**Pocket medium-wave radio: product brief**

**Who and why**
- For people who want news, music and sport away from home: on a walk, at work, at the kitchen table.
- A portable transistor radio with its own loudspeaker, carried in a pocket or from the wrist.

**What it must do**
- Receive the whole medium-wave band, 535 to 1,605 kHz.
- Deliver at least 100 mW to the loudspeaker.
- Play for at least 20 hours at ordinary loudness on one battery.
- Let the holding hand's thumb tune and set the volume with no more than 2 N. Both settings can be read from the front.
- Keep its settings in a pocket.
- Stand upright on a table.

**Limits**
- At most 115 mm wide, 105 mm high and 42 mm deep, with everything fixed to the case.
- At most 250 g with battery.
- The wrist strap and its attachment take a 50 N snatch in any direction.
- Each control survives a 20 N thumb push against its end stop.
- Dry use only.
- The area round the controls keeps its look under years of thumbs.

**Must fit**
- The 9 V battery sold everywhere, IEC 6F22: 46.5 to 48.5 by 24.5 to 26.5 by 15.5 to 17.5 mm, snaps 12.7 mm apart.
- The user changes it with nothing but a coin, at no more than 30 N.

**Making it**
- 200,000 a year.
- Works cost of at most 9 US dollars without battery.
- We mould plastics and assemble small electronics. Our moulds take at most two side actions each.
- Assembly is by hand; the case may be turned over only once on the bench.

# The design

**Fitting a battery beside a magnet**

The depth limit decides the layout. The two thick things are the battery, up to 17.5 mm, and the loudspeaker. I take a common 57 mm, 8 ohm speaker rated at 0.25 W, well above the 100 mW asked. It is 17.5 mm deep at the magnet but only 8.5 mm at the basket.

With the battery behind the magnet, the stack is 2 mm wall, 0.5 mm dust cloth, 17.5 mm speaker, 17.5 mm cell, 4.4 mm for something springy and 2 mm wall: 43.9 mm, over the 42 allowed. With the cell on end beside the speaker, the width is 36 mm of controls, 57, 26.5 and a 2 mm wall: 121.5 mm against 115. So I lay the cell along the bottom, over the basket and beside the magnet. It clears the basket by 0.6 mm and the magnet by 0.65 mm, and the body is 35.5 mm deep. Moving it wholly below the speaker would add 17 mm to this layout's height, which then passes 105 mm over the strap lug.

A ring round the speaker rises under the cell as a cradle, with two cross ribs. Cells vary by 2 mm in thickness, so an 8 mm pad of soft foam in the cover takes up the difference. It is squeezed 3.1 mm by the thickest cell and 1.1 mm by the thinnest.

**Wheels a thumb finds and a pocket does not**

Knobs on the front would need two fingers, and 8 mm knobs on a 35.5 mm body make 43.5 mm. I use two 26 mm thumbwheels lying parallel to the front, with their rims showing at one end of the case. They sit in a pod 69 mm high that stands 9 mm out of the 86 mm body.

Three guards and a spine frame the pod. The rims stand 2 mm beyond the trim, where a thumb catches them, but stop about 1.3 mm inside the ends of the guards. The guards are 2 mm proud of the main front, which brings the depth to 37.5 mm.

Each wheel sits directly on its control's shaft. A cord drive with a long scale would tune more finely, but it adds pulleys and threading by hand, and the cost aim rules that out. The price is a quick dial: half a turn at 13 mm radius is 41 mm of thumb travel for 1,070 kHz, about 26 kHz per millimetre on average. Between the top two numbers it is 320 kHz in 6.8 mm, or 47 kHz per millimetre, as the dial's end lies at 1,620 kHz.

Ticks and numbers, sunk 0.3 mm into the wheel's face, serve as the dial. Ticks alone would be all alike, and would show movement but not which station or volume is set. The numbers run from 53 to 160 for the station, in tens of kilohertz, and from 0 to 9 for the volume. White paint is wiped into them, at the cost of one more operation. They are read through a window, against a pointer blade on the back of a clear polystyrene lens. One lens serves both dials, so one mould does. Round the windows I put 0.4 mm brushed aluminium, folded round the end where the thumb rubs; anodising isn't in its finish yet and must be added. Paint on plastic would wear through there.

A 20 N push against a stop puts 20 × 13 = 260 N·mm into the hub. The two flats take it at about 12 MPa mean, roughly double that at their edges. ABS yields near 40. The hub's 0.15 mm play narrows the contact and raises that peak.

**Catching the station, sparing the battery**

The bought film capacitor has a 140 pF section for the aerial. With a 600 µH ferrite rod and 16 to 151 pF, including strays and trimmer, 1/(2π√LC) gives about 529 to 1,620 kHz. The dial's seven ticks are 30 degrees apart. By the same formula their numbers, 53, 60, 70, 80, 100, 130 and 160, call for 150, 117, 86, 66, 42, 25 and 16 pF, so I specify the capacitor with that curve. The 160 stands at the stop, where 16 pF gives 1,620 kHz; 1,600 would need 16.5 pF. The mark thus reads 20 kHz low, and 1,605 kHz stays in reach. The rod lies horizontally near the top, because the magnetic field of a medium-wave signal is horizontal; a vertical rod would hear little. Ferrite is brittle, so a moulded holder carries the rod at both ends.

A single class A output stage, at best 50 % efficient, would draw 200 mW all the time to give 100 mW. That is 22 mA, and a 400 mAh cell lasts 18 hours on that stage alone. I therefore use a push-pull pair in a six-transistor superheterodyne. The board, drawn here without its small parts, is 1.2 mm FR4 with copper on one side and leaded parts, which keeps it cheap. Four tapping screws hold it, one of them between the wheels, where the thumb pushes.

**Holding the back on, and letting it go**

Screws would mean a tool, or a coin screw and its insert. I mould four spring tabs on the front shell instead. Each barb overlaps its catch by 0.7 mm on a tab about 11 mm long and 1.2 mm thick, a strain of 1.5 × 1.2 × 0.7 / 11² = 1 %, which ABS bears repeatedly. The catching faces slope at 55 degrees, so a coin in the 14 mm notch can cam them off; square faces would have to break.

Both shells are black ABS, injection moulded with main walls of 2 to 2.4 mm. The volume pays for hard moulds, and the cost aim for simple ones. The front shell needs two slides, for the barbs. Its wheel openings form where cavity and core shut together at 3 degrees. The cover needs none: blades of the cavity reach through narrow slots in the back to form the catches.

The strap lug is on the front shell, so the strap's pull does not pass through the snaps. Pulled forward, it is weakest through the lower part of its hole: 50 N × 3.6 mm over 9.7 × 2.4² / 6 mm³ is 19 MPa, without the hole's notch effect or a ring that bears further out. A split ring of 1.1 mm spring wire joins it to a strap moulded in TPE in one piece with its eye. At 50 N its weakest section, two strands of 4.5 by 1.2 mm, carries 4.6 MPa, which a firm grade bears.

**Putting it together**

The capacitor, volume control, antenna and wheels go on the board first. The two flats would also take a wheel half a turn wrong, so each control is turned to its low stop and its wheel put on with the 53 or the 0 toward the far end of the board. The shell lies face up for the lenses and plates, then is turned over once. Cloth and speaker go in, and the set is wired and aligned with the board laid beside the shell. The board is lowered 1.2 mm off its place, so that the rims pass inside the sill, then slid toward the control end and screwed down. Battery and cover follow, then strap and ring.

**Against the brief**

- Band: 529 to 1,620 kHz by calculation; to be tested after alignment.
- Output: I estimate 150 mW on a fresh battery; to be tested.
- Playing time: about 12 mA at ordinary loudness gives 33 hours on paper and perhaps 25 in practice; to be tested. Played loud, at 0.3 W, ten hours take 333 of the 400 mAh, which a zinc-carbon cell may not give.
- Thumb force: to be tested. It is the friction of the bought controls, which may be 26 N·mm at most, switch included; their specification doesn't say so yet.
- Use by the holding thumb: to be tested with different hands.
- Settings read from the front: met. The ticks show in two 7 by 9 mm windows, each with its number, 2.15 mm high. With a tick at the pointer, its number ends 3 mm above the pointer's middle, and the window reaches 4.5 mm. How truly the station numbers agree is to be tested after alignment.
- Settings kept in a pocket: met against flat surfaces; soft cloth to be tested.
- Standing: met, on two runners 85 mm apart that reach over 32 mm of depth.
- Size: met, 104 by 93.4 by 37.5 mm over lug, runners and guards.
- Mass: met, about 200 g.
- Strap: met at the strap. The lug isn't shown until its peak stress is worked out. The ring's wire reaches about 1,280 MPa at worst; to be tested.
- Push against the stops: open at the hubs until the peak with play is known; the stops inside the controls are to be tested. The volume control stands on its soldered tags alone. Their joints must be calculated for the 20 N, and the control fixed to the board if they fall short.
- Dry use: met; nothing is sealed.
- Look of the control area: to be tested by rubbing.
- Battery: met for the whole 6F22 range. The bay is at least 27.1 mm wide, leaves at least 0.6 mm over the longest cell with its snap, and the pad takes up the thickness. With the cover off, a finger on the cell's inner corner can tip it, since the speaker lies below.
- Coin opening: not shown; to be tested. Each of the two barbs by the notch lets go at about 12 N with friction 0.2, but 35 N with 0.5. The coin's leverage has to be reckoned in, and the catching faces made less steep if the hand needs over 30 N.
- Volume: met in principle, since the process of every piece, moulded here or bought in, suits 200,000 a year.
- Cost: not costed, so the 9 dollars stay open until parts and labour are priced. Snaps, direct drive, the shared lens, simple moulds and one-sided copper serve it.
- Side actions: met, two in the front shell and none in the cover.
- Turning on the bench: met, once.

Two weak spots remain. A hard fall can throw off a cover held only by snaps. The tab roots are about 4 mm thick and may leave slight sink marks. Drop tests must settle whether the barbs need more overlap, and first mouldings whether the roots need coring.

design.py (build123d, millimetres) builds the pieces and their assembly, and ends with product, the parts list, where each made piece names the folder of its shop programs. Its other words: bodies: what moves as one, the first standing still; joins: how the copies of a body hold; joints: a tree, each at 0 in the pose drawn; holds_by: the pair that keeps a setting, or hand, or load; cables: drawn only; order: each copy with the way it comes from, and how far; show: about six seconds of the product at work; in_place: wound, tied or threaded where it sits; yearly: how many are made in a year; spec: the ratings, loads, sizes and flows of such a product.

FILE: design.py
"""Pocket AM transistor radio.

The pieces are drawn in the case's own frame: X runs from the control end to the far end,
Y up from mid height, and Z from the seam toward the back. STAND sets that frame on the floor.
"""
from functools import cache
from math import cos, radians, sin, tan

from build123d import *


# Case
HEIGHT, POD_HEIGHT, POD_OUT = 86, 69, 9
WIDTH = 104
WALL = 2
FRONT_Z, GUARD_Z, BACK_Z = -19, -21, 16.5
SEAM = 0.5  # half the groove between the shells
FRONT_TAPER, GUARD_TAPER, BACK_TAPER, POD_TAPER = 6.5, 4, 3, 2
DRAFT, RIB_DRAFT, SHUT_DRAFT = 1, 0.6, 3
CORNER_R, EDGE_R, INSIDE_R = 1.6, 1, 0.6
SKIRT, LIP, LIP_Z, LIP_PLAY, LEAD_H, LEAD_ANGLE = 1, 1.2, 2.2, 0.2, 0.6, 35
RIM = SKIRT + LIP_PLAY + LIP
RIB, RIB_ROOT, RIB_R = 1.2, 1.4, 0.3
FOOT_XS, FOOT_W, FOOT_Y = (14, 99), 2.4, HEIGHT / 2 + 0.1
FLOOR_Z, CEILING_Z = FRONT_Z + WALL, BACK_Z - WALL

# Control pod: two recesses between three guards and a spine
TUNING_BAY, VOLUME_BAY = (2.2, 29.5), (-29.5, -7.2)
BAY_X, SPINE_X, CHEEK_DRAFT = 33, 36, 3.5
PANEL_X, PANEL_Z, APRON_Z, SILL_Z = 4, -17, -12.2, -5.6
WINDOW_X, WINDOW_W, WINDOW_H, WINDOW_R = 23, 7, 9, 1
LENS_T, LENS_LAP, LENS_PLAY, POINTER_L, POINTER_H = 1, 1.5, 0.1, 5, 4
GATE_W, GATE_T, GATE_ROOM, GATE_PLAY = 2, 0.5, 0.8, 0.2  # the lens's gate, and the room beyond and under it
PLATE_T, PLATE_BEND, PLATE_FOLD, PLATE_GAP = 0.4, 0.4, 4.4, 0.3
PLATE_IN, PLATE_END = PANEL_X - 0.1, BAY_X - PLATE_GAP  # inside of the folded edge, and the far edge
LUG_X, LUG_Y, LUG_R, LUG_HOLE, LUG_T = 14.5, 45.7, 4.6, 4.2, 2.4

# Snaps and coin notch
TAB_XS, TAB_W, TAB_T, TAB_Y = (30, 83), 10, 1.2, 40.1
BARB, BARB_ANGLE, BARB_LAND, BARB_LEAD = 0.9, 55, 0.6, 2
CATCH_Y, CATCH_Z = TAB_Y + LIP_PLAY, 10  # the cover's edge on which a barb bears
CATCH_W, CATCH_D, COIN_W = TAB_W + 0.8, 1.2, 14
BARB_Z = CATCH_Z + (TAB_Y + BARB - CATCH_Y) / tan(radians(BARB_ANGLE))
COIN_X = sum(TAB_XS) / 2

# Speaker, grille and rear slots
SPEAKER_X = (SPINE_X + WIDTH) / 2
SPEAKER_D, SPEAKER_RIM, BASKET_D, BASKET_H, MAGNET_D, SPEAKER_H = 57, 2.5, 26, 8.5, 21, 17.5
SPEAKER_TAGS, SPEAKER_TAG_H = [(-20, 3), (-20, -3)], 7.5
CLOTH_T, SEAT_PLAY, SEAT_H = 0.5, 0.2, 2.5
GRILLE_D, SLOT_W, SLOT_PITCH, GRILLE_ROWS, GRILLE_BAR = 52, 1.6, 3.6, 13, 2
VENT_Y, VENT_L, VENT_ROWS = 10, 30, 7

# Battery bay for an IEC 6F22 cell, 46.5 to 48.5 by 24.5 to 26.5 by 15.5 to 17.5, with snaps 12.7 apart
CELL_L, CELL_W, CELL_T, CELL_BODY, SNAP_PITCH = 48.5, 26.5, 17.5, 45.5, 12.7
CELL_X, CELL_Y, CELL_Z, CELL_PLAY = 101.2, -24.4, -7.4, 0.3  # its foot is at the far wall
STUD_D, SOCKET_D, SNAP_T, SNAP_W = 5.8, 8.5, 4, 13
CELL_MID_X, CELL_SIDES = CELL_X - CELL_BODY / 2, (CELL_Y - CELL_W / 2 - CELL_PLAY, CELL_Y + CELL_W / 2 + CELL_PLAY)
CRADLE_XS, STOP_X, STOP_Y = (62, 92), CELL_X - CELL_L - SNAP_T - CELL_PLAY - RIB_ROOT / 2, -19.2
GUIDE_XS, GUIDE_L, GUIDE_H, GUIDE_LEAD = (62, 78, 94), 7, 12, 2
# Soft open-cell polyurethane foam, 8 kPa at 40 %, drawn free: the thickest cell squeezes it 39 % (2 N), the thinnest 14 %
PAD_L, PAD_W, PAD_T, PAD_R, PAD_SEAT = 20, 12, 8, 2, 0.5

# Circuit board and its screws
BOARD_Z, BOARD_T, BOARD_GAP = -4, 1.2, 4.5
BOARD_TOP = BOARD_Z + BOARD_T
BOARD_X, BOARD_LEG_X = 3.5, 45.4
# Each boss, and how far its ribs reach in X and in Y; the first stands between the wheels, in the middle guard
BOSSES = {(9.5, -2.5): (0, 0), (25.5, -34.5): (8, -8), (45.5, 23.5): (-8, 19), (95.5, 31): (8, 12)}
BOSS_D, PILOT_D, SCREW_HOLE, TIE_Z = 4.6, 1.75, 2.4, BOARD_Z - 2
LEDGE_X, LEDGE_Y = 97.5, 10

# Wheels and their controls; the angles are from the position drawn, with the volume at off
WHEEL_D, WHEEL_T, WHEEL_X, WHEEL_RIBS, RIB_DEPTH = 26, 3.8, 14.5, 72, 0.4
TUNING_AT = (WHEEL_X, sum(TUNING_BAY) / 2)
VOLUME_AT = (WHEEL_X, sum(VOLUME_BAY) / 2)
WINDOWS = [(WINDOW_X, y) for x, y in (TUNING_AT, VOLUME_AT)]
TUNING_Z, VOLUME_Z = -11.1, -10
INDEX_ANGLE, INDEX_L, INDEX_H = 208, 4, 0.5
WEB, HUB_T, HUB_PLAY = 1.5, 4.8, 0.15
TUNING_TRAVEL, VOLUME_TRAVEL = (-90, 90), (0, 270)
TICK_STEP, TICK_R, TICK_L, TICK_W, TICK_DEPTH = 30, 9, 4, 0.6, 0.3
# The ticks' numbers, from the low end: tens of kilohertz, and loudness
TUNING_NUMBERS, VOLUME_NUMBERS = (53, 60, 70, 80, 100, 130, 160), range(10)
# A figure is made of straight strokes, each placed in half widths to the right and half heights up from its middle
FIGURE_W, FIGURE_H, FIGURE_PITCH, FIGURE_Y, STROKE_W = 0.9, 1.8, 1.6, 1.9, 0.35
STROKES = {"a": (0, 1), "b": (1, 0.5), "c": (1, -0.5), "d": (0, -1), "e": (-1, -0.5), "f": (-1, 0.5), "g": (0, 0)}
FIGURES = ("abcdef", "bc", "abdeg", "abcdg", "bcfg", "acdfg", "acdefg", "abc", "abcdefg", "abcdfg")
SHAFT_D, SHAFT_FLATS, SHAFT_THREAD = 6, 4, 2.5  # 6 mm control shaft with two flats and an M2.5 end
CAP_SIDE, CAP_H, CAP_SCREWS = 20, 11, [(0, 7), (0, -7)]  # standard 20 mm film capacitor
CAP_TAGS = [(11.5, 6), (11.5, 0), (11.5, -6)]  # aerial, rotor, oscillator
POT_D, POT_H, POT_TAG_R, POT_TAG_ANGLES = 16, 5, 10, (30, 0, -30, -80, -115)
POT_TAGS = [(POT_TAG_R * cos(radians(a)), POT_TAG_R * sin(radians(a))) for a in POT_TAG_ANGLES]
TAG_D, TAG_HOLE, CAP_TAP, SHAFT_TAP = 0.9, 1.2, 3.8, 4.5

# Ferrite antenna and its holder
ROD_D, ROD_L, COIL_D, COIL_L, COIL_X = 8, 55, 9.6, 26, 14
HOLDER_AT, HOLDER_WALL, ROD_HEIGHT, ROD_PLAY, ROD_END_PLAY = (43, 32), 1.5, 10.8, 0.1, 0.3
SADDLES, SADDLE_L, SADDLE_W, SADDLE_H, POCKET_H = [(-25, 0), (25, 0)], 8.4, 11.4, 13, 6

# Board holes that take wires
AERIAL_PADS = [(26 + 3.5 * k, 27.8) for k in range(4)]
BATTERY_PADS = [(15, -34), (26.3, -27.3)]
RELIEF_AT, RELIEF_D, LEAD_D = (19.3, -34.3), 3, 1.3  # both battery leads are threaded through it
SPEAKER_PADS = [(43.7, -33), (43.7, -36.2)]

# Split ring and strap
RING_R, RING_WIRE, RING_PITCH, RING_TURNS = 6.7, 1.1, 1.15, 1.9
RING_PLACE = Pos(-1.3, 21, 92.9) * Rot(29, -12, 205)
STRAP_W, STRAP_T, EYE_D, EYE_HOLE, EYE_R, NECK_L, FORK_L = 4.5, 1.2, 7.6, 3.6, 1, 9, 33
STRAP_PLACE = Pos(-4.8, 25.8, 95) * Rot(-47, 30.5, -51)
# The strap's middle line from the neck round to the neck, as corners (x, y, radius); the eye is at the origin
STRAP_CORNERS = [(-34, 0.5, 12), (-46, 6, 25), (-140, 0, 90), (-171, -18, 9), (-170, -31, 8), (-119, -35, 130), (-30, -0.5, 30)]

BASE = (Align.CENTER, Align.CENTER, Align.MIN)


def slope(height, angle):
    return abs(height) * tan(radians(angle))


def block(xs, ys, zs, taper, corner, edge=0, draft=DRAFT):
    """A round-cornered block that narrows from zs[0] to zs[1]: by draft in X and by taper in Y."""
    with BuildPart() as body:
        for z in zs:
            with BuildSketch(Plane((sum(xs) / 2, sum(ys) / 2, z))):
                RectangleRounded(xs[1] - xs[0] - 2 * slope(z - zs[0], draft),
                                 ys[1] - ys[0] - 2 * slope(z - zs[0], taper), corner)
        loft(ruled=True)
        if edge:
            fillet(body.faces().sort_by(Axis.Z)[-1 if zs[1] > zs[0] else 0].edges(), edge)
    return body.part


def span(size, middle=0):
    return middle - size / 2, middle + size / 2


def seam_block(inset, zs, angle=0):
    """The case's outline at the seam, drawn in by inset; it narrows by angle from zs[0] to zs[1]."""
    with BuildPart() as body:
        for start, end, height in ((POD_OUT, WIDTH, HEIGHT), (0, SPINE_X, POD_HEIGHT)):
            add(block((start + inset, end - inset), span(height - 2 * inset), zs, angle, INSIDE_R, draft=angle))
    return body.part


def rib(xs, ys, top):
    """A drafted rib on the front shell's floor."""
    return block(sorted(xs), sorted(ys), (FLOOR_Z, top), RIB_DRAFT, RIB_R, draft=RIB_DRAFT)


def fins(corners, xs, width, zs):
    """A section in Y and Z, once at each of xs; the flanks are drafted from zs[0] to zs[1]."""
    with BuildPart() as body:
        with BuildSketch(Plane.YZ):
            Polygon(*corners, align=None)
        extrude(amount=WIDTH, dir=(1, 0, 0))
        with BuildPart(mode=Mode.INTERSECT):
            for x in xs:
                add(block(span(width, x), span(HEIGHT), zs, 0, RIB_R, draft=RIB_DRAFT))
    return body.part


def window(more=0):
    """The dial window's outline, grown by more."""
    with BuildSketch() as outline:
        RectangleRounded(WINDOW_W + 2 * more, WINDOW_H + 2 * more, WINDOW_R + more)
    return outline.sketch


def feet(seam_z, end_z):
    """Two low runners that level the sloping bottom of a shell."""
    with BuildPart() as runners:
        for x in FOOT_XS:
            add(block(span(FOOT_W, x), (-FOOT_Y, 2 * WALL - FOOT_Y), (seam_z, end_z), 0, RIB_R))
    return runners.part


def bay_mouth(bay, more=0):
    """A recess's limits at the tips of the guards."""
    return span(bay[1] - bay[0] + 2 * (more + slope(GUARD_Z - SILL_Z, CHEEK_DRAFT)), sum(bay) / 2)


@cache
def front_outside():
    """The front shell's outer shape, solid."""
    with BuildPart() as body:
        add(block((POD_OUT, WIDTH), span(HEIGHT), (-SEAM, FRONT_Z), FRONT_TAPER, CORNER_R, EDGE_R))
        add(block((0, SPINE_X), span(POD_HEIGHT), (-SEAM, GUARD_Z), GUARD_TAPER, CORNER_R, EDGE_R / 2))
        add(feet(-SEAM, FRONT_Z + EDGE_R + 0.5))
        # A recess for each plate, which runs on down the end to the sill
        with BuildPart(mode=Mode.SUBTRACT):
            for bay in (TUNING_BAY, VOLUME_BAY):
                add(block((-5, BAY_X), bay_mouth(bay), (GUARD_Z, SILL_Z), CHEEK_DRAFT, CORNER_R))
            with BuildSketch(Plane.XZ) as panel:
                apron = PANEL_X - slope(PANEL_Z - APRON_Z, DRAFT)
                Polygon((PANEL_X, PANEL_Z), (SPINE_X, PANEL_Z), (SPINE_X, 0), (apron - slope(APRON_Z, SHUT_DRAFT), 0),
                        (apron, APRON_Z), align=None)
                fillet(panel.vertices().sort_by_distance((PANEL_X, PANEL_Z))[0], PLATE_BEND + 0.1)
            extrude(amount=HEIGHT / 2, both=True, mode=Mode.SUBTRACT)
        # A rebate for each lens
        with BuildSketch(Plane.XY.offset(PANEL_Z)), Locations(*WINDOWS):
            add(window(LENS_LAP + LENS_PLAY))
        extrude(amount=LENS_T, mode=Mode.SUBTRACT)
        # A pocket in each side of it takes the gate's vestige, whichever way round the lens lies
        with BuildSketch(Plane.XY.offset(PANEL_Z)), Locations(*WINDOWS):
            RectangleRounded(WINDOW_W + 2 * (LENS_LAP + GATE_ROOM), GATE_W + 2 * GATE_ROOM, INSIDE_R)
        extrude(amount=GATE_T + GATE_PLAY, mode=Mode.SUBTRACT)
        # Strap lug; its far side is a 45 degree buttress
        with BuildSketch(Plane.XY.offset(-SEAM)):
            touch = LUG_R * sin(radians(45))
            with Locations((LUG_X, LUG_Y)):
                Circle(LUG_R)
                Polygon((-LUG_R, 0), (-LUG_R, -LUG_R), (LUG_R + 2 * touch, -LUG_R), (touch, touch), align=None)
                Circle(LUG_HOLE / 2, mode=Mode.SUBTRACT)
        extrude(amount=-LUG_T)
    return body.part


def make_front_shell():
    with BuildPart() as room:
        add(block((POD_OUT + RIM, WIDTH - RIM), span(HEIGHT - 2 * RIM), (-SEAM, FLOOR_Z), FRONT_TAPER, INSIDE_R))
        add(block((RIM, SPINE_X - WALL), span(POD_HEIGHT - 2 * RIM), (-SEAM, GUARD_Z + WALL), GUARD_TAPER, INSIDE_R))
        # The wall follows each recess as a panel and an apron
        for bay in (TUNING_BAY, VOLUME_BAY):
            for x, z in ((BAY_X + WALL, PANEL_Z + WALL), (PANEL_X + WALL, APRON_Z)):
                add(block((-5, x), bay_mouth(bay, WALL), (GUARD_Z, z), CHEEK_DRAFT, INSIDE_R), mode=Mode.SUBTRACT)

    with BuildPart() as shell:
        add(front_outside())
        add(room.part, mode=Mode.SUBTRACT)

        # Lip with a lead-in, broken at the snap tabs and behind the coin notch
        with BuildPart():
            add(seam_block(RIM - LIP, (-SEAM, LIP_Z - LEAD_H)))
            add(seam_block(RIM - LIP, (LIP_Z - LEAD_H, LIP_Z), LEAD_ANGLE))
            add(seam_block(RIM, (-SEAM, LIP_Z)), mode=Mode.SUBTRACT)
            with Locations(*((x, 0) for x in TAB_XS)):
                Box(TAB_W + 3, HEIGHT, 2 * LIP_Z, mode=Mode.SUBTRACT)
            with Locations((COIN_X, -HEIGHT / 2)):
                Box(COIN_W, 3 * RIM, 2 * LIP_Z, mode=Mode.SUBTRACT)

        # Snap tabs with a steep catching face, each on a pad that runs out into the sloping wall
        crest, tip = TAB_Y + BARB, BARB_Z + BARB_LAND + BARB_LEAD
        tabs = fins([(TAB_Y - TAB_T - 0.2, FLOOR_Z - 0.5), (TAB_Y - 0.5, FLOOR_Z - 0.5), (HEIGHT / 2 - 1.5, -SEAM), (TAB_Y, -SEAM),
                     (TAB_Y, BARB_Z - slope(BARB, 90 - BARB_ANGLE)), (crest, BARB_Z), (crest, BARB_Z + BARB_LAND), (TAB_Y, tip),
                     (TAB_Y - TAB_T + 0.1, tip)], TAB_XS, TAB_W, (FRONT_Z, BACK_Z))
        add(tabs)
        mirror(tabs, about=Plane.XZ)

        # Grille and dial windows
        with BuildSketch(Plane.XY.offset(FLOOR_Z)):
            for row in range(GRILLE_ROWS):
                y = (row - GRILLE_ROWS // 2) * SLOT_PITCH
                length = ((GRILLE_D / 2) ** 2 - y ** 2) ** 0.5 - GRILLE_BAR / 2
                with Locations((SPEAKER_X, y)), GridLocations(length + GRILLE_BAR, 0, 2, 1):
                    SlotOverall(length, SLOT_W)
        extrude(amount=-WALL, taper=DRAFT, mode=Mode.SUBTRACT)
        with BuildSketch(Plane.XY.offset(PANEL_Z)), Locations(*WINDOWS):
            add(window(2 * LENS_PLAY))
        extrude(amount=WALL, mode=Mode.SUBTRACT)

        # Speaker seat and ribs
        seat, rise, wall_y = SPEAKER_D / 2 + SEAT_PLAY, CELL_Z - FLOOR_Z, -HEIGHT / 2
        with BuildPart():
            # Under the battery the seat rises as a cradle
            with Locations((SPEAKER_X, 0, FLOOR_Z)):
                Cone(seat + RIB_ROOT, seat + RIB_ROOT - slope(rise, RIB_DRAFT), rise, align=BASE)
            add(block((0, 2 * WIDTH), (CELL_SIDES[1] - 1, HEIGHT), (CELL_Z, FLOOR_Z + SEAT_H), DRAFT, RIB_R), mode=Mode.SUBTRACT)
            # Two cross ribs with a step at the wall, and a stop for the battery's snap
            for x in CRADLE_XS:
                add(rib(span(RIB_ROOT, x), (wall_y, CELL_SIDES[1] - 1), CELL_Z))
                add(rib(span(RIB_ROOT, x), (wall_y, CELL_SIDES[0]), -SEAM))
            add(rib(span(RIB_ROOT, STOP_X), (wall_y, STOP_Y), -SEAM))
            # Ribs that brace the bosses, and a ledge under the board's far end
            for (x, y), (along, across) in BOSSES.items():
                if along:
                    add(rib((x, x + along), span(RIB_ROOT, y), TIE_Z))
                    add(rib(span(RIB_ROOT, x), (y, y + across), TIE_Z))
            add(rib((LEDGE_X, WIDTH), span(RIB_ROOT, LEDGE_Y), BOARD_Z))
            with Locations((SPEAKER_X, 0, FLOOR_Z)):
                Cone(seat, seat + slope(FLOOR_Z, RIB_DRAFT), -FLOOR_Z, align=BASE, mode=Mode.SUBTRACT)
            add(block((POD_OUT, WIDTH - WALL / 2), span(HEIGHT - WALL), (-SEAM, FRONT_Z), FRONT_TAPER, CORNER_R), mode=Mode.INTERSECT)

        # Board bosses, cored to the floor on which they stand
        for at, reach in BOSSES.items():
            floor = FLOOR_Z if any(reach) else GUARD_Z + WALL
            post = BOARD_Z - floor
            with Locations((*at, floor)):
                Cone(BOSS_D / 2 + slope(post, RIB_DRAFT), BOSS_D / 2, post, align=BASE)
                Cone(PILOT_D / 2 - slope(post, RIB_DRAFT), PILOT_D / 2, post, align=BASE, mode=Mode.SUBTRACT)
    return shell.part


@cache
def cover_outside():
    """The back cover's outer shape, solid."""
    with BuildPart() as body:
        add(block((POD_OUT, WIDTH), span(HEIGHT), (SEAM, BACK_Z), BACK_TAPER, CORNER_R))
        add(block((0, SPINE_X), span(POD_HEIGHT), (SEAM, BACK_Z), POD_TAPER, CORNER_R))
        fillet(body.faces().sort_by(Axis.Z)[-1].edges(), EDGE_R)
        add(feet(SEAM, BACK_Z - EDGE_R - 0.5))
        # A narrow slot in the back ends in the catch for each barb
        far, depth = TAB_Y + BARB + 0.1, BACK_Z - CATCH_Z
        slots = fins([(far - CATCH_D, CATCH_Z), (far, CATCH_Z), (far + slope(depth, RIB_DRAFT), BACK_Z),
                      (far - CATCH_D - slope(depth, SHUT_DRAFT), BACK_Z)], TAB_XS, CATCH_W, (BACK_Z, SEAM))
        add(slots, mode=Mode.SUBTRACT)
        mirror(slots, about=Plane.XZ, mode=Mode.SUBTRACT)
    return body.part


def make_back_cover():
    with BuildPart() as cover:
        add(cover_outside())
        for xs, height, taper in (((POD_OUT + WALL, WIDTH - WALL), HEIGHT, BACK_TAPER), ((WALL, SPINE_X), POD_HEIGHT, POD_TAPER)):
            add(block(xs, span(height - 2 * WALL), (SEAM, CEILING_Z), taper, INSIDE_R), mode=Mode.SUBTRACT)

        # Rebate for the lip with a lead-in, and coin notch
        add(seam_block(SKIRT, (SEAM, LIP_Z)), mode=Mode.SUBTRACT)
        add(seam_block(SKIRT - slope(LEAD_H, LEAD_ANGLE), (SEAM, SEAM + LEAD_H), LEAD_ANGLE), mode=Mode.SUBTRACT)
        with Locations((COIN_X, -HEIGHT / 2, SEAM)):
            Box(COIN_W, 2 * WALL, LIP_Z - SEAM, align=BASE, mode=Mode.SUBTRACT)

        # A ramp on the wall leads each barb up to its catch
        wall_y = HEIGHT / 2 - WALL
        ramps = fins([(wall_y, LIP_Z), (wall_y, CATCH_Z), (CATCH_Y, CATCH_Z)], TAB_XS, TAB_W, (CATCH_Z, SEAM))
        add(ramps)
        mirror(ramps, about=Plane.XZ)

        # A shallow seat for the battery pad
        with BuildSketch(Plane((CELL_MID_X, CELL_Y, CEILING_Z))):
            RectangleRounded(PAD_L + 1, PAD_W + 1, PAD_R)
        extrude(amount=PAD_SEAT, mode=Mode.SUBTRACT)

        # Sound slots, and three ribs with a lead-in that guide the battery's inner side
        with BuildSketch(Plane((SPEAKER_X, VENT_Y, CEILING_Z))):
            with GridLocations(0, SLOT_PITCH, 1, VENT_ROWS):
                SlotOverall(VENT_L, SLOT_W)
        extrude(amount=WALL, taper=DRAFT, mode=Mode.SUBTRACT)
        side, tip = CELL_SIDES[1], CEILING_Z - GUIDE_H
        add(fins([(side, CEILING_Z), (side + slope(GUIDE_H, RIB_DRAFT), tip + GUIDE_LEAD), (side + RIB, tip), (side + 2 * RIB, tip),
                  (side + GUIDE_L, CEILING_Z)], GUIDE_XS, RIB_ROOT, (CEILING_Z, SEAM)))
    return cover.part


def plate_width(bay):
    return bay[1] - bay[0] + PLATE_GAP

def plate(bay):
    """A brushed plate with one edge folded round the apron; it lies on Z = 0."""
    width, fold = plate_width(bay), PLATE_FOLD - PLATE_T
    with BuildPart() as sheet:
        with BuildSketch(Plane.XZ) as section:
            Polygon((PLATE_IN - PLATE_T, -PLATE_T), (PLATE_END, -PLATE_T), (PLATE_END, 0), (PLATE_IN, 0),
                    (PLATE_IN, fold), (PLATE_IN - PLATE_T, fold), align=None)
            fillet(section.vertices().sort_by_distance((PLATE_IN, 0))[0], PLATE_BEND)
            fillet(section.vertices().sort_by_distance((0, -PLATE_T))[0], PLATE_BEND + PLATE_T)
        extrude(amount=width / 2, both=True)
        fillet(sheet.edges().filter_by(Axis.Z).group_by(Axis.X)[-1], CORNER_R)
        fillet(sheet.edges().filter_by(Axis.X).group_by(Axis.Z)[-1], PLATE_T)
        with BuildSketch(), Locations((WINDOW_X, 0)):
            add(window())
        extrude(amount=-PLATE_T, mode=Mode.SUBTRACT)
    return sheet.part


def make_tuning_plate():
    return plate(TUNING_BAY)


def make_volume_plate():
    return plate(VOLUME_BAY)


def make_dial_lens():
    """A clear pane whose edge lies under the plate. The pointer is a blade on its inner face that ends close to the dial."""
    with BuildPart() as lens:
        extrude(window(LENS_LAP), LENS_T)
        add(block(span(POINTER_L), span(LENS_T), (LENS_T, LENS_T + POINTER_H), RIB_DRAFT, RIB_R))
    return lens.part


def flats(diameter, across):
    with BuildSketch() as section:
        Circle(diameter / 2)
        Rectangle(across, diameter, mode=Mode.INTERSECT)
    return section.sketch

def figures(number):
    """A number beside a tick that lies on the X axis; it reads rightly from the front, where X runs to the left."""
    digits = str(number)
    with BuildSketch() as outline:
        for k, digit in enumerate(digits):
            middle = TICK_R + ((len(digits) - 1) / 2 - k) * FIGURE_PITCH
            for stroke in FIGURES[int(digit)]:
                right, up = STROKES[stroke]
                with Locations((middle - right * FIGURE_W / 2, FIGURE_Y + up * FIGURE_H / 2)):
                    if right:
                        Rectangle(STROKE_W, FIGURE_H / 2 + STROKE_W)
                    else:
                        Rectangle(FIGURE_W + STROKE_W, STROKE_W)
    return outline.sketch


def wheel(travel, numbers):
    """A ribbed thumbwheel with its dial face on Z = 0."""
    with BuildPart() as body:
        with BuildSketch(Plane.XY.offset(WHEEL_T)):
            Circle(WHEEL_D / 2)
            with PolarLocations(WHEEL_D / 2, WHEEL_RIBS, 180 / WHEEL_RIBS):
                RegularPolygon(RIB_DEPTH, 4, mode=Mode.SUBTRACT)
        extrude(amount=-WHEEL_T, taper=RIB_DRAFT)
        # Hollow back, hub with two flats, and screw hole
        with BuildSketch(Plane.XY.offset(WEB)):
            Circle(WHEEL_D / 2 - RIB_DEPTH - WEB)
        extrude(amount=WHEEL_T - WEB, mode=Mode.SUBTRACT)
        with BuildSketch(Plane.XY.offset(WEB)):
            Circle(SHAFT_D / 2 + RIB)
            add(flats(SHAFT_D + HUB_PLAY, SHAFT_FLATS + HUB_PLAY), mode=Mode.SUBTRACT)
        extrude(amount=HUB_T - WEB)
        Cylinder(SHAFT_THREAD / 2 + 0.1, WEB, align=BASE, mode=Mode.SUBTRACT)
        # Dial ticks, each with its number
        with BuildSketch():
            sweep_angle = travel[1] - travel[0]
            with PolarLocations(TICK_R, sweep_angle // TICK_STEP + 1, -travel[1], sweep_angle, endpoint=True):
                Rectangle(TICK_L, TICK_W)
            for k, number in enumerate(numbers):
                add(Rot(Z=-travel[0] - k * TICK_STEP) * figures(number))
        extrude(amount=TICK_DEPTH, mode=Mode.SUBTRACT)
    return body.part


def make_tuning_wheel():
    with BuildPart() as body:
        add(wheel(TUNING_TRAVEL, TUNING_NUMBERS))
        # Raised index beside the rim
        with BuildSketch(), PolarLocations(WHEEL_D / 2 - WEB, 1, INDEX_ANGLE):
            SlotOverall(INDEX_L, RIB, rotation=90)
        extrude(amount=-INDEX_H)
    return body.part


def make_volume_wheel():
    return wheel(VOLUME_TRAVEL, VOLUME_NUMBERS)


def board_outline():
    """The bare board's edge: it follows the pod, guides the battery's inner side, and clears the speaker's magnet."""
    top, pod = HEIGHT / 2 - BOARD_GAP - 0.5, POD_HEIGHT / 2 - BOARD_X
    step, end, shelf = POD_OUT + BOARD_X, WIDTH - BOARD_GAP, CELL_SIDES[1]
    with BuildSketch() as outline:
        Polygon((BOARD_X, -pod), (step, -pod), (step, -top), (BOARD_LEG_X, -top), (BOARD_LEG_X, shelf), (end, shelf),
                (end, top), (step, top), (step, pod), (BOARD_X, pod), align=None)
        with Locations((SPEAKER_X, 0)):
            Circle(MAGNET_D / 2 + 2, mode=Mode.SUBTRACT)
            Rectangle(MAGNET_D + 4, HEIGHT, align=(Align.CENTER, Align.MAX), mode=Mode.SUBTRACT)
        fillet([v for v in outline.vertices() if abs(v.Y) > 1], 1)
    return outline.sketch


def around(centre, points):
    return [(centre[0] + x, centre[1] + y) for x, y in points]


HOLDER_SCREWS = around(HOLDER_AT, SADDLES)
BOARD_HOLES = [*((at, SCREW_HOLE) for at in [*BOSSES, *HOLDER_SCREWS]), *((at, 2.7) for at in around(TUNING_AT, CAP_SCREWS)),
               (TUNING_AT, SHAFT_D + 1), (VOLUME_AT, SHAFT_D + 1)]
TAG_PADS = around(TUNING_AT, CAP_TAGS) + around(VOLUME_AT, POT_TAGS)


def make_circuit_board():
    with BuildPart() as board:
        with BuildSketch():
            add(board_outline())
            for at, diameter in [*BOARD_HOLES, (RELIEF_AT, RELIEF_D), *((at, TAG_HOLE) for at in TAG_PADS)]:
                with Locations(at):
                    Circle(diameter / 2, mode=Mode.SUBTRACT)
        extrude(amount=BOARD_T)
    return board.part


def holder_outside():
    """A bar with a saddle at each end, solid. Each saddle is closed at its outer end, which places the rod."""
    seat = ROD_D / 2 + ROD_PLAY
    with BuildPart() as body:
        add(block((SADDLES[0][0], SADDLES[1][0]), span(BOSS_D), (0, HOLDER_WALL), DRAFT, RIB_R))
        for x, y in SADDLES:
            add(block(span(SADDLE_L, x), span(SADDLE_W), (0, SADDLE_H), RIB_DRAFT, INSIDE_R, draft=RIB_DRAFT))
        with BuildPart(mode=Mode.SUBTRACT):
            with BuildSketch(Plane.YZ), Locations((0, ROD_HEIGHT)):
                Circle(seat)
                Trapezoid(2 * seat, seat, 90 + DRAFT, align=(Align.CENTER, Align.MIN))
            extrude(amount=ROD_L, both=True)
            add(block(span(ROD_L + 2 * ROD_END_PLAY), span(SADDLE_W), (SADDLE_H, 0), 0, RIB_R), mode=Mode.INTERSECT)
    return body.part


def make_antenna_holder():
    with BuildPart() as holder:
        add(holder_outside())
        # Each saddle is cored on both sides of its screw hole
        for x, y in SADDLES:
            for ys in ((BOSS_D / 2, SADDLE_W / 2 - HOLDER_WALL), (HOLDER_WALL - SADDLE_W / 2, -BOSS_D / 2)):
                add(block(span(SADDLE_L - 2 * HOLDER_WALL, x), ys, (0, POCKET_H), DRAFT, RIB_R), mode=Mode.SUBTRACT)
        with Locations(*SADDLES):
            Cone(PILOT_D / 2, PILOT_D / 2 - slope(ROD_HEIGHT, RIB_DRAFT), ROD_HEIGHT, align=BASE, mode=Mode.SUBTRACT)
    return holder.part


def make_dust_cloth():
    with BuildPart() as cloth:
        Cylinder(SPEAKER_D / 2 - 0.25, CLOTH_T, align=BASE)
    return cloth.part


def make_battery_pad():
    with BuildPart() as pad:
        with BuildSketch():
            RectangleRounded(PAD_L, PAD_W, PAD_R)
        extrude(amount=PAD_T)
    return pad.part


def make_split_ring():
    with BuildPart() as ring:
        with BuildLine() as coil:
            Helix(RING_PITCH, RING_PITCH * RING_TURNS, RING_R, center=(0, 0, -RING_PITCH * RING_TURNS / 2))
        with BuildSketch(Plane(coil.line @ 0, z_dir=coil.line % 0)):
            Circle(RING_WIRE / 2)
        sweep(is_frenet=True)
    return ring.part


def make_wrist_strap():
    """A flat loop whose two strands run together into a neck and an eye."""
    corners = [(x, y) for x, y, radius in STRAP_CORNERS]
    with BuildPart() as strap:
        with BuildSketch():
            with BuildLine(mode=Mode.PRIVATE) as middle:
                FilletPolyline((-EYE_D / 2, corners[0][1]), *corners, (-EYE_D / 2, corners[-1][1]),
                               radius=[radius for x, y, radius in STRAP_CORNERS])
            for edge in middle.edges():
                trace(edge, STRAP_T)
            Rectangle(FORK_L, 2 * STRAP_T, align=(Align.MAX, Align.CENTER))
            with BuildSketch():
                Circle(EYE_D / 2)
                with Locations((-NECK_L, 0)):
                    Circle(1.2 * STRAP_T)
                make_hull()
            Circle(EYE_HOLE / 2, mode=Mode.SUBTRACT)
        extrude(amount=STRAP_W / 2, both=True)
        # The eye's mouths are rounded where the ring bears
        fillet([e for e in strap.edges() if e.is_closed], EYE_R)
    return strap.part


# Bought parts

def control_body(outline, height, tags):
    """A control that stands on the board, with its tags bent down through it."""
    with BuildPart() as body:
        extrude(outline, height)
        Cylinder(SHAFT_D / 2 + 0.03, height - 1, align=BASE, mode=Mode.SUBTRACT)
        for x, y in tags:
            with BuildSketch(Plane.XY.offset(1)):
                SlotCenterPoint((0.85 * x, 0.85 * y), (x, y), 1.6)
            extrude(amount=0.4)
        with Locations(*((x, y, -BOARD_T - 0.8) for x, y in tags)):
            Cylinder(TAG_D / 2, BOARD_T + 1.8, align=BASE)
    return body.part


def control_shaft(wheel_z, height):
    """A control's shaft, with two flats and a tapped end; Z = 0 is the top of the board."""
    tip, shoulder = wheel_z + WEB - BOARD_TOP, wheel_z + HUB_T + 0.3 - BOARD_TOP
    with BuildPart() as body:
        with BuildSketch(Plane.XY.offset(tip)):
            add(flats(SHAFT_D, SHAFT_FLATS))
        extrude(amount=shoulder - tip)
        with BuildSketch(Plane.XY.offset(shoulder)):
            Circle(SHAFT_D / 2)
        extrude(amount=height - 1.05 - shoulder)
        with Locations((0, 0, tip)):
            Cylinder(SHAFT_THREAD / 2, SHAFT_TAP, align=BASE, mode=Mode.SUBTRACT)
    return body.part


def make_tuning_capacitor():
    with BuildSketch() as outline:
        RectangleRounded(CAP_SIDE, CAP_SIDE, 2)
    with BuildPart() as body:
        add(control_body(outline.sketch, CAP_H, CAP_TAGS))
        with Locations(*CAP_SCREWS):
            Cylinder(1.25, CAP_TAP, align=BASE, mode=Mode.SUBTRACT)
        with Locations((4, 5, CAP_H), (4, -5, CAP_H)):  # trimmers
            Cylinder(2, 0.8, align=BASE)
    return body.part


def make_volume_control():
    with BuildSketch() as outline:
        Circle(POT_D / 2)
    return control_body(outline.sketch, POT_H, POT_TAGS)


def make_tuning_shaft():
    return control_shaft(TUNING_Z, CAP_H)


def make_volume_shaft():
    return control_shaft(VOLUME_Z, POT_H)


def make_ferrite_antenna():
    with BuildPart() as antenna:
        with BuildSketch(Plane.YZ):
            Circle(ROD_D / 2)
        extrude(amount=ROD_L)
        with BuildSketch(Plane.YZ.offset(COIL_X)):
            Circle(COIL_D / 2)
        extrude(amount=COIL_L)
    return antenna.part


def make_speaker():
    rim, neck, magnet = SPEAKER_D / 2, BASKET_D / 2, MAGNET_D / 2
    with BuildPart() as speaker:
        with BuildSketch(Plane.XZ):
            Polygon((rim - 2, 0), (rim, 0), (rim, SPEAKER_RIM), (rim - 2, SPEAKER_RIM), (neck, BASKET_H), (magnet, BASKET_H),
                    (magnet, SPEAKER_H), (0, SPEAKER_H), (0, 5), (4, 5.5), (6.5, 7), (rim - 2, 1), align=None)
        revolve(axis=Axis.Z)
        with Locations(*((x, y, SPEAKER_TAG_H) for x, y in SPEAKER_TAGS)):
            Box(2, 3, 2.6, align=(Align.CENTER, Align.CENTER, Align.MAX))
    return speaker.part


def terminals(side):
    """The stud and the spring socket of a 9 V battery's snap fasteners."""
    with BuildSketch() as pair:
        with Locations((side * SNAP_PITCH / 2, 0)):
            Circle(STUD_D / 2)
        with Locations((-side * SNAP_PITCH / 2, 0)):
            Circle(SOCKET_D / 2)
            Circle(STUD_D / 2 - 0.02, mode=Mode.SUBTRACT)
    return pair.sketch


def make_battery():
    with BuildPart() as battery:
        with BuildSketch(Plane.YZ):
            RectangleRounded(CELL_W, CELL_T, 2)
        extrude(amount=CELL_BODY)
        with BuildSketch(Plane.YZ.offset(CELL_BODY)):
            add(terminals(1))
        extrude(amount=CELL_L - CELL_BODY)
    return battery.part


def make_battery_snap():
    with BuildPart() as snap:
        with BuildSketch(Plane.YZ):
            SlotOverall(CELL_W - 1, SNAP_W)
        extrude(amount=SNAP_T)
        with BuildSketch(Plane.YZ):
            add(terminals(-1))
        extrude(amount=-2.5)
    return snap.part


def screw(diameter, length, head_d, head_h):
    """A cross-recessed pan head screw; its shank points to -Z."""
    with BuildPart() as body:
        Cylinder(head_d / 2, head_h, align=BASE)
        fillet(body.edges().sort_by(Axis.Z)[-1], head_h / 2)
        Cylinder(diameter / 2, length, align=(Align.CENTER, Align.CENTER, Align.MAX))
        with Locations((0, 0, head_h)), PolarLocations(0, 2, 0, 180):
            Box(diameter, 0.5, head_h, mode=Mode.SUBTRACT)
    return body.part


STAND = Pos(0, 0, FOOT_Y) * Location(Plane.YZ)
FLIP = Rot(X=180)
SPEAKER_Z = FLOOR_Z + CLOTH_T
ROD_AT = (HOLDER_AT[0] - ROD_L / 2, HOLDER_AT[1], BOARD_TOP + ROD_HEIGHT)
CELL_MID_Z = CELL_Z + CELL_T / 2

if __name__ == "__main__":
    tapping, short_screw, wheel_screw = screw(2.2, 6.5, 4.2, 1.8), screw(2.5, 4, 5, 2.1), screw(2.5, 5, 5, 2.1)
    assembly = Compound(children=[
        STAND * make_front_shell(),  # Front shell-1
        STAND * make_back_cover(),  # Back cover-1
        STAND * Pos(0, TUNING_AT[1], PANEL_Z) * make_tuning_plate(),  # Tuning plate-1
        STAND * Pos(0, VOLUME_AT[1], PANEL_Z) * make_volume_plate(),  # Volume plate-1
        *[STAND * Pos(*at, PANEL_Z) * make_dial_lens() for at in WINDOWS],  # Dial lens
        STAND * Pos(*TUNING_AT, TUNING_Z) * make_tuning_wheel(),  # Tuning wheel-1
        STAND * Pos(*VOLUME_AT, VOLUME_Z) * make_volume_wheel(),  # Volume wheel-1
        STAND * Pos(Z=BOARD_Z) * make_circuit_board(),  # Circuit board-1
        STAND * Pos(*TUNING_AT, BOARD_TOP) * make_tuning_capacitor(),  # Tuning capacitor-1
        STAND * Pos(*TUNING_AT, BOARD_TOP) * make_tuning_shaft(),  # Tuning shaft-1
        STAND * Pos(*VOLUME_AT, BOARD_TOP) * make_volume_control(),  # Volume control-1
        STAND * Pos(*VOLUME_AT, BOARD_TOP) * make_volume_shaft(),  # Volume shaft-1
        STAND * Pos(*TUNING_AT, TUNING_Z) * FLIP * wheel_screw,  # Wheel screw-1
        STAND * Pos(*VOLUME_AT, VOLUME_Z) * FLIP * wheel_screw,  # Wheel screw-2
        *[STAND * Pos(*at, BOARD_Z) * FLIP * short_screw for at in around(TUNING_AT, CAP_SCREWS)],  # Capacitor screw
        *[STAND * Pos(*at, BOARD_TOP) * tapping for at in BOSSES],  # Tapping screw
        STAND * Pos(*HOLDER_SCREWS[0], BOARD_Z) * FLIP * tapping,  # Tapping screw-5
        STAND * Pos(*HOLDER_SCREWS[1], BOARD_Z) * FLIP * tapping,  # Tapping screw-6
        STAND * Pos(*HOLDER_AT, BOARD_TOP) * make_antenna_holder(),  # Antenna holder-1
        STAND * Pos(*ROD_AT) * make_ferrite_antenna(),  # Ferrite antenna-1
        STAND * Pos(SPEAKER_X, 0, FLOOR_Z) * make_dust_cloth(),  # Dust cloth-1
        STAND * Pos(SPEAKER_X, 0, SPEAKER_Z) * make_speaker(),  # Speaker-1
        STAND * Pos(CELL_X, CELL_Y, CELL_MID_Z) * Rot(Z=180) * make_battery(),  # Battery-1
        STAND * Pos(CELL_X - CELL_L, CELL_Y, CELL_MID_Z) * Rot(Z=180) * make_battery_snap(),  # Battery snap-1
        STAND * Pos(CELL_MID_X, CELL_Y, CEILING_Z + PAD_SEAT - PAD_T) * make_battery_pad(),  # Battery pad-1
        RING_PLACE * make_split_ring(),  # Split ring-1
        STRAP_PLACE * make_wrist_strap(),  # Wrist strap-1
    ])


def world(x, y, z):
    """A point of the case's frame, as the radio stands."""
    return [z, x, y + FOOT_Y]


def wire(colour, diameter, *points):
    """A wire through points of the case's frame."""
    points = [Vector(world(*p)) for p in points]
    ways = [points[min(k + 1, len(points) - 1)] - points[max(k - 1, 0)] for k in range(len(points))]
    return {"d": diameter, "finish": colour, "through": [["case", list(p), list(w.normalized())] for p, w in zip(points, ways)]}


def battery_lead(colour, side, pad):
    """From the snap's edge in a slack loop under the cover, through the relief hole and back to its pad."""
    x, y, high = CELL_X - CELL_L - SNAP_T / 2, CELL_Y + side, CEILING_Z - 2.5
    hole, low = (RELIEF_AT[0] + side, RELIEF_AT[1]), BOARD_Z - 1.6
    return wire(colour, LEAD_D, (x, y, CELL_MID_Z + SNAP_W / 2), (x - 1, y, high - 1), (x - 6, y + 2, high), (x - 18, y + 6, high),
                (hole[0] + 3, hole[1] + 7, high), (*hole, high - 4), (*hole, BOARD_TOP + 3), (*hole, BOARD_TOP), (*hole, BOARD_Z - 0.5),
                ((hole[0] + pad[0]) / 2, (hole[1] + pad[1]) / 2, low), (*pad, low + 0.4), (*pad, BOARD_Z))


def speaker_lead(tag, pad):
    """A loop under the board, long enough to be soldered with the board laid aside."""
    x, y, z = SPEAKER_X + tag[0], tag[1], SPEAKER_Z + SPEAKER_TAG_H
    out, level = tag[1] / 3, z - 1
    return wire("white plastic", 1, (x, y, z), (x - 4, y, z + 0.5), (x - 13 - out, y - 4, z), (x - 15 - out, -17, level),
                (x - 11 - out, -27, level), (pad[0] - 2, pad[1] + 1, level), (*pad, BOARD_Z - 2.5), (*pad, BOARD_Z))


def aerial_lead(pad):
    return wire("copper", 0.3, (pad[0] + 4, ROD_AT[1] - COIL_D / 2, ROD_AT[2]), (pad[0] + 2, pad[1] - 1.5, ROD_AT[2] - 4),
                (*pad, BOARD_TOP + 2), (*pad, BOARD_TOP))


def tapped(diameter, pitch, at, z, depth):
    return {"male": False, "d": diameter, "pitch": pitch, "from": [*at, z], "to": [*at, z + depth]}


FRONT, BACK = [-1, 0, 0], [1, 0, 0]
BLACK = "#141416 plastic"
CAPACITOR = "film tuning capacitor 140 pF + 60 pF, 20 mm, curve to suit the dial numbers, with trimmers, brass screw bushes, friction spring and end stops"
CONTROL = "thumbwheel potentiometer 5k log with switch, 16 mm, with wiper friction and end stops"

product = {
    "name": "Pocket AM transistor radio",
    "yearly": 200000,
    "pieces": {
        "Front shell": {"folder": "front_shell", "material": "ABS", "finish": BLACK},
        "Back cover": {"folder": "back_cover", "material": "ABS", "finish": BLACK},
        "Tuning plate": {"folder": "tuning_plate", "material": "aluminium 5052-H32", "finish": "brushed aluminium"},
        "Volume plate": {"folder": "volume_plate", "material": "aluminium 5052-H32", "finish": "brushed aluminium"},
        "Dial lens": {"folder": "dial_lens", "material": "PS", "finish": "clear"},
        "Tuning wheel": {"folder": "tuning_wheel", "material": "ABS", "finish": BLACK},  # white paint in the ticks and numbers
        "Volume wheel": {"folder": "volume_wheel", "material": "ABS", "finish": BLACK},  # the same
        "Circuit board": {"folder": "circuit_board", "material": "FR4"},
        "Antenna holder": {"folder": "antenna_holder", "material": "ABS", "finish": BLACK},
        "Dust cloth": {"folder": "dust_cloth", "material": "fabric", "finish": "black fabric"},
        "Battery pad": {"folder": "battery_pad", "material": "foam", "finish": "grey foam"},  # soft open-cell polyurethane, 8 kPa at 40 %
        "Split ring": {"folder": "split_ring", "material": "spring steel", "finish": "nickel"},
        "Wrist strap": {"folder": "wrist_strap", "material": "TPE", "finish": BLACK},
        "Tuning capacitor": {"bought": CAPACITOR, "material": "PS", "finish": "white plastic", "grams": 7,
                             "threads": [tapped(2.5, 0.45, at, 0, CAP_TAP) for at in CAP_SCREWS]},
        "Tuning shaft": {"bought": CAPACITOR, "material": "brass C360", "finish": "brass", "grams": 3,
                         "threads": [tapped(SHAFT_THREAD, 0.45, (0, 0), TUNING_Z + WEB - BOARD_TOP, SHAFT_TAP)]},
        "Volume control": {"bought": CONTROL, "material": "bakelite", "finish": "brown plastic", "grams": 2},
        "Volume shaft": {"bought": CONTROL, "material": "brass C360", "finish": "brass", "grams": 2,
                         "threads": [tapped(SHAFT_THREAD, 0.45, (0, 0), VOLUME_Z + WEB - BOARD_TOP, SHAFT_TAP)]},
        "Ferrite antenna": {"bought": "ferrite rod antenna 8 x 55, 600 uH, with coupling winding", "material": "ferrite", "finish": "dark grey paint", "grams": 15},
        "Speaker": {"bought": "speaker 57 mm, 8 ohm, 0.25 W", "material": "steel DC01", "finish": "black paint", "grams": 32},
        "Battery": {"bought": "zinc-carbon battery 9 V 6F22, 400 mAh", "finish": "blue paint", "grams": 38},  # too weak to need a fuse
        "Battery snap": {"bought": "9 V battery snap connector, hard shell, T type, with 100 mm leads", "finish": "black plastic", "grams": 2},
        "Wheel screw": {"bought": "ISO7045 M2.5x5", "finish": "blackened steel"},
        "Capacitor screw": {"bought": "ISO7045 M2.5x4", "finish": "blackened steel"},
        "Tapping screw": {"bought": "TAPPING 2.2x6.5"},
    },
    "bodies": {
        "case": ["Front shell-1"],
        "tuning": ["Tuning wheel-1", "Tuning shaft-1", "Wheel screw-1"],
        "volume": ["Volume wheel-1", "Volume shaft-1", "Wheel screw-2"],
    },

    "joins": [
        ["Back cover-1", "Front shell-1", "snap"],
        ["Tuning plate-1", "Front shell-1", "glue"],
        ["Volume plate-1", "Front shell-1", "glue"],
        ["Dial lens-1", "Front shell-1", "glue"],
        ["Dial lens-2", "Front shell-1", "glue"],
        ["Dust cloth-1", "Front shell-1", "glue"],
        ["Speaker-1", "Front shell-1", "glue"],
        ["Battery pad-1", "Back cover-1", "glue"],
        ["Ferrite antenna-1", "Antenna holder-1", "glue"],
        ["Tuning capacitor-1", "Circuit board-1", "solder"],
        ["Volume control-1", "Circuit board-1", "solder"],
        ["Wheel screw-1", "Tuning shaft-1", "glue"],  # locking lacquer on the thread
        ["Wheel screw-2", "Volume shaft-1", "glue"],
        ["Battery snap-1", "Battery-1", "press"],  # spring snap fasteners that come off by hand
        ["Split ring-1", "Front shell-1", "linked"],
        ["Split ring-1", "Wrist strap-1", "linked"],
    ],
    "joints": [
        {"name": "tuning", "type": "hinge", "on": "case", "moves": "tuning", "at": world(*TUNING_AT, TUNING_Z), "axis": BACK,
         "range": TUNING_TRAVEL, "holds_by": ["Tuning capacitor-1", "Tuning shaft-1"]},
        {"name": "volume", "type": "hinge", "on": "case", "moves": "volume", "at": world(*VOLUME_AT, VOLUME_Z), "axis": BACK,
         "range": VOLUME_TRAVEL, "holds_by": ["Volume control-1", "Volume shaft-1"]},
    ],
    "cables": [
        battery_lead("red plastic", -0.7, BATTERY_PADS[0]), battery_lead("black plastic", 0.7, BATTERY_PADS[1]),
        *map(speaker_lead, SPEAKER_TAGS, SPEAKER_PADS), *map(aerial_lead, AERIAL_PADS),
    ],
    # The leads are soldered and the coils aligned before the chassis goes in; they have no step
    "order": [
        {"group": "antenna", "steps": [{"put": ["Antenna holder-1"]}, {"put": ["Ferrite antenna-1"], "from": BACK, "travel": 12}]},
        {"group": "chassis", "steps": [
            {"put": ["Circuit board-1"]},
            {"put": ["Tuning capacitor-1", "Tuning shaft-1"], "from": BACK, "travel": 15},
            {"put": ["Capacitor screw-1", "Capacitor screw-2"], "from": FRONT, "travel": 12},
            {"put": ["Volume control-1", "Volume shaft-1"], "from": BACK, "travel": 15},
            {"put": ["@antenna"], "from": BACK, "travel": 20},
            {"put": ["Tapping screw-5", "Tapping screw-6"], "from": FRONT, "travel": 12},
            {"put": ["Tuning wheel-1", "Volume wheel-1"], "from": FRONT, "travel": 10},
            {"put": ["Wheel screw-1", "Wheel screw-2"], "from": FRONT, "travel": 10}]},
        {"group": "cell", "steps": [{"put": ["Battery-1"]}, {"put": ["Battery snap-1"], "from": [0, -1, 0], "travel": 10}]},
        {"group": "cover", "steps": [{"put": ["Back cover-1"]}, {"put": ["Battery pad-1"], "from": FRONT, "travel": 20}]},
        {"put": ["Front shell-1"]},
        {"put": ["Dial lens-1", "Dial lens-2"], "from": FRONT, "travel": 12},
        {"put": ["Tuning plate-1", "Volume plate-1"], "from": FRONT, "travel": 12},
        {"put": ["Dust cloth-1"], "from": BACK, "travel": 35},
        {"put": ["Speaker-1"], "from": BACK, "travel": 35},
        {"put": ["@chassis"], "path": [[0, 1.2, 0], [35, 0, 0]]},
        {"put": ["Tapping screw-1", "Tapping screw-2", "Tapping screw-3", "Tapping screw-4"], "from": BACK, "travel": 25},
        {"put": ["@cell"], "from": BACK, "travel": 25},
        {"put": ["@cover"], "from": BACK, "travel": 20},
        {"put": ["Wrist strap-1"], "from": [0, 0, 1], "travel": 40},
        {"put": ["Split ring-1"], "in_place": "wound"},
    ],
    "show": [
        {"move": {"volume": 180}, "seconds": 1.5},
        {"move": {"tuning": 90}, "seconds": 1},
        {"move": {"tuning": -90}, "seconds": 1.5},
        {"move": {"tuning": 0}, "seconds": 1},
        {"move": {"volume": 0}, "seconds": 1},
    ],

    "spec": {
        "grams": 200, "volts": 9, "watts": 0.3, "run_hours": 10,
        # The strap pulls the lug up or forward, and a thumb forces each wheel against its stop
        "loads": [*({"on": "Front shell-1", "newtons": 50, "way": way, "at": world(LUG_X, LUG_Y + LUG_HOLE / 2, -SEAM - LUG_T / 2)}
                    for way in ([0, 0, 1], FRONT)),
                  {"joint": "tuning", "newtons": 20}, {"joint": "volume", "newtons": 20}],
    },
}
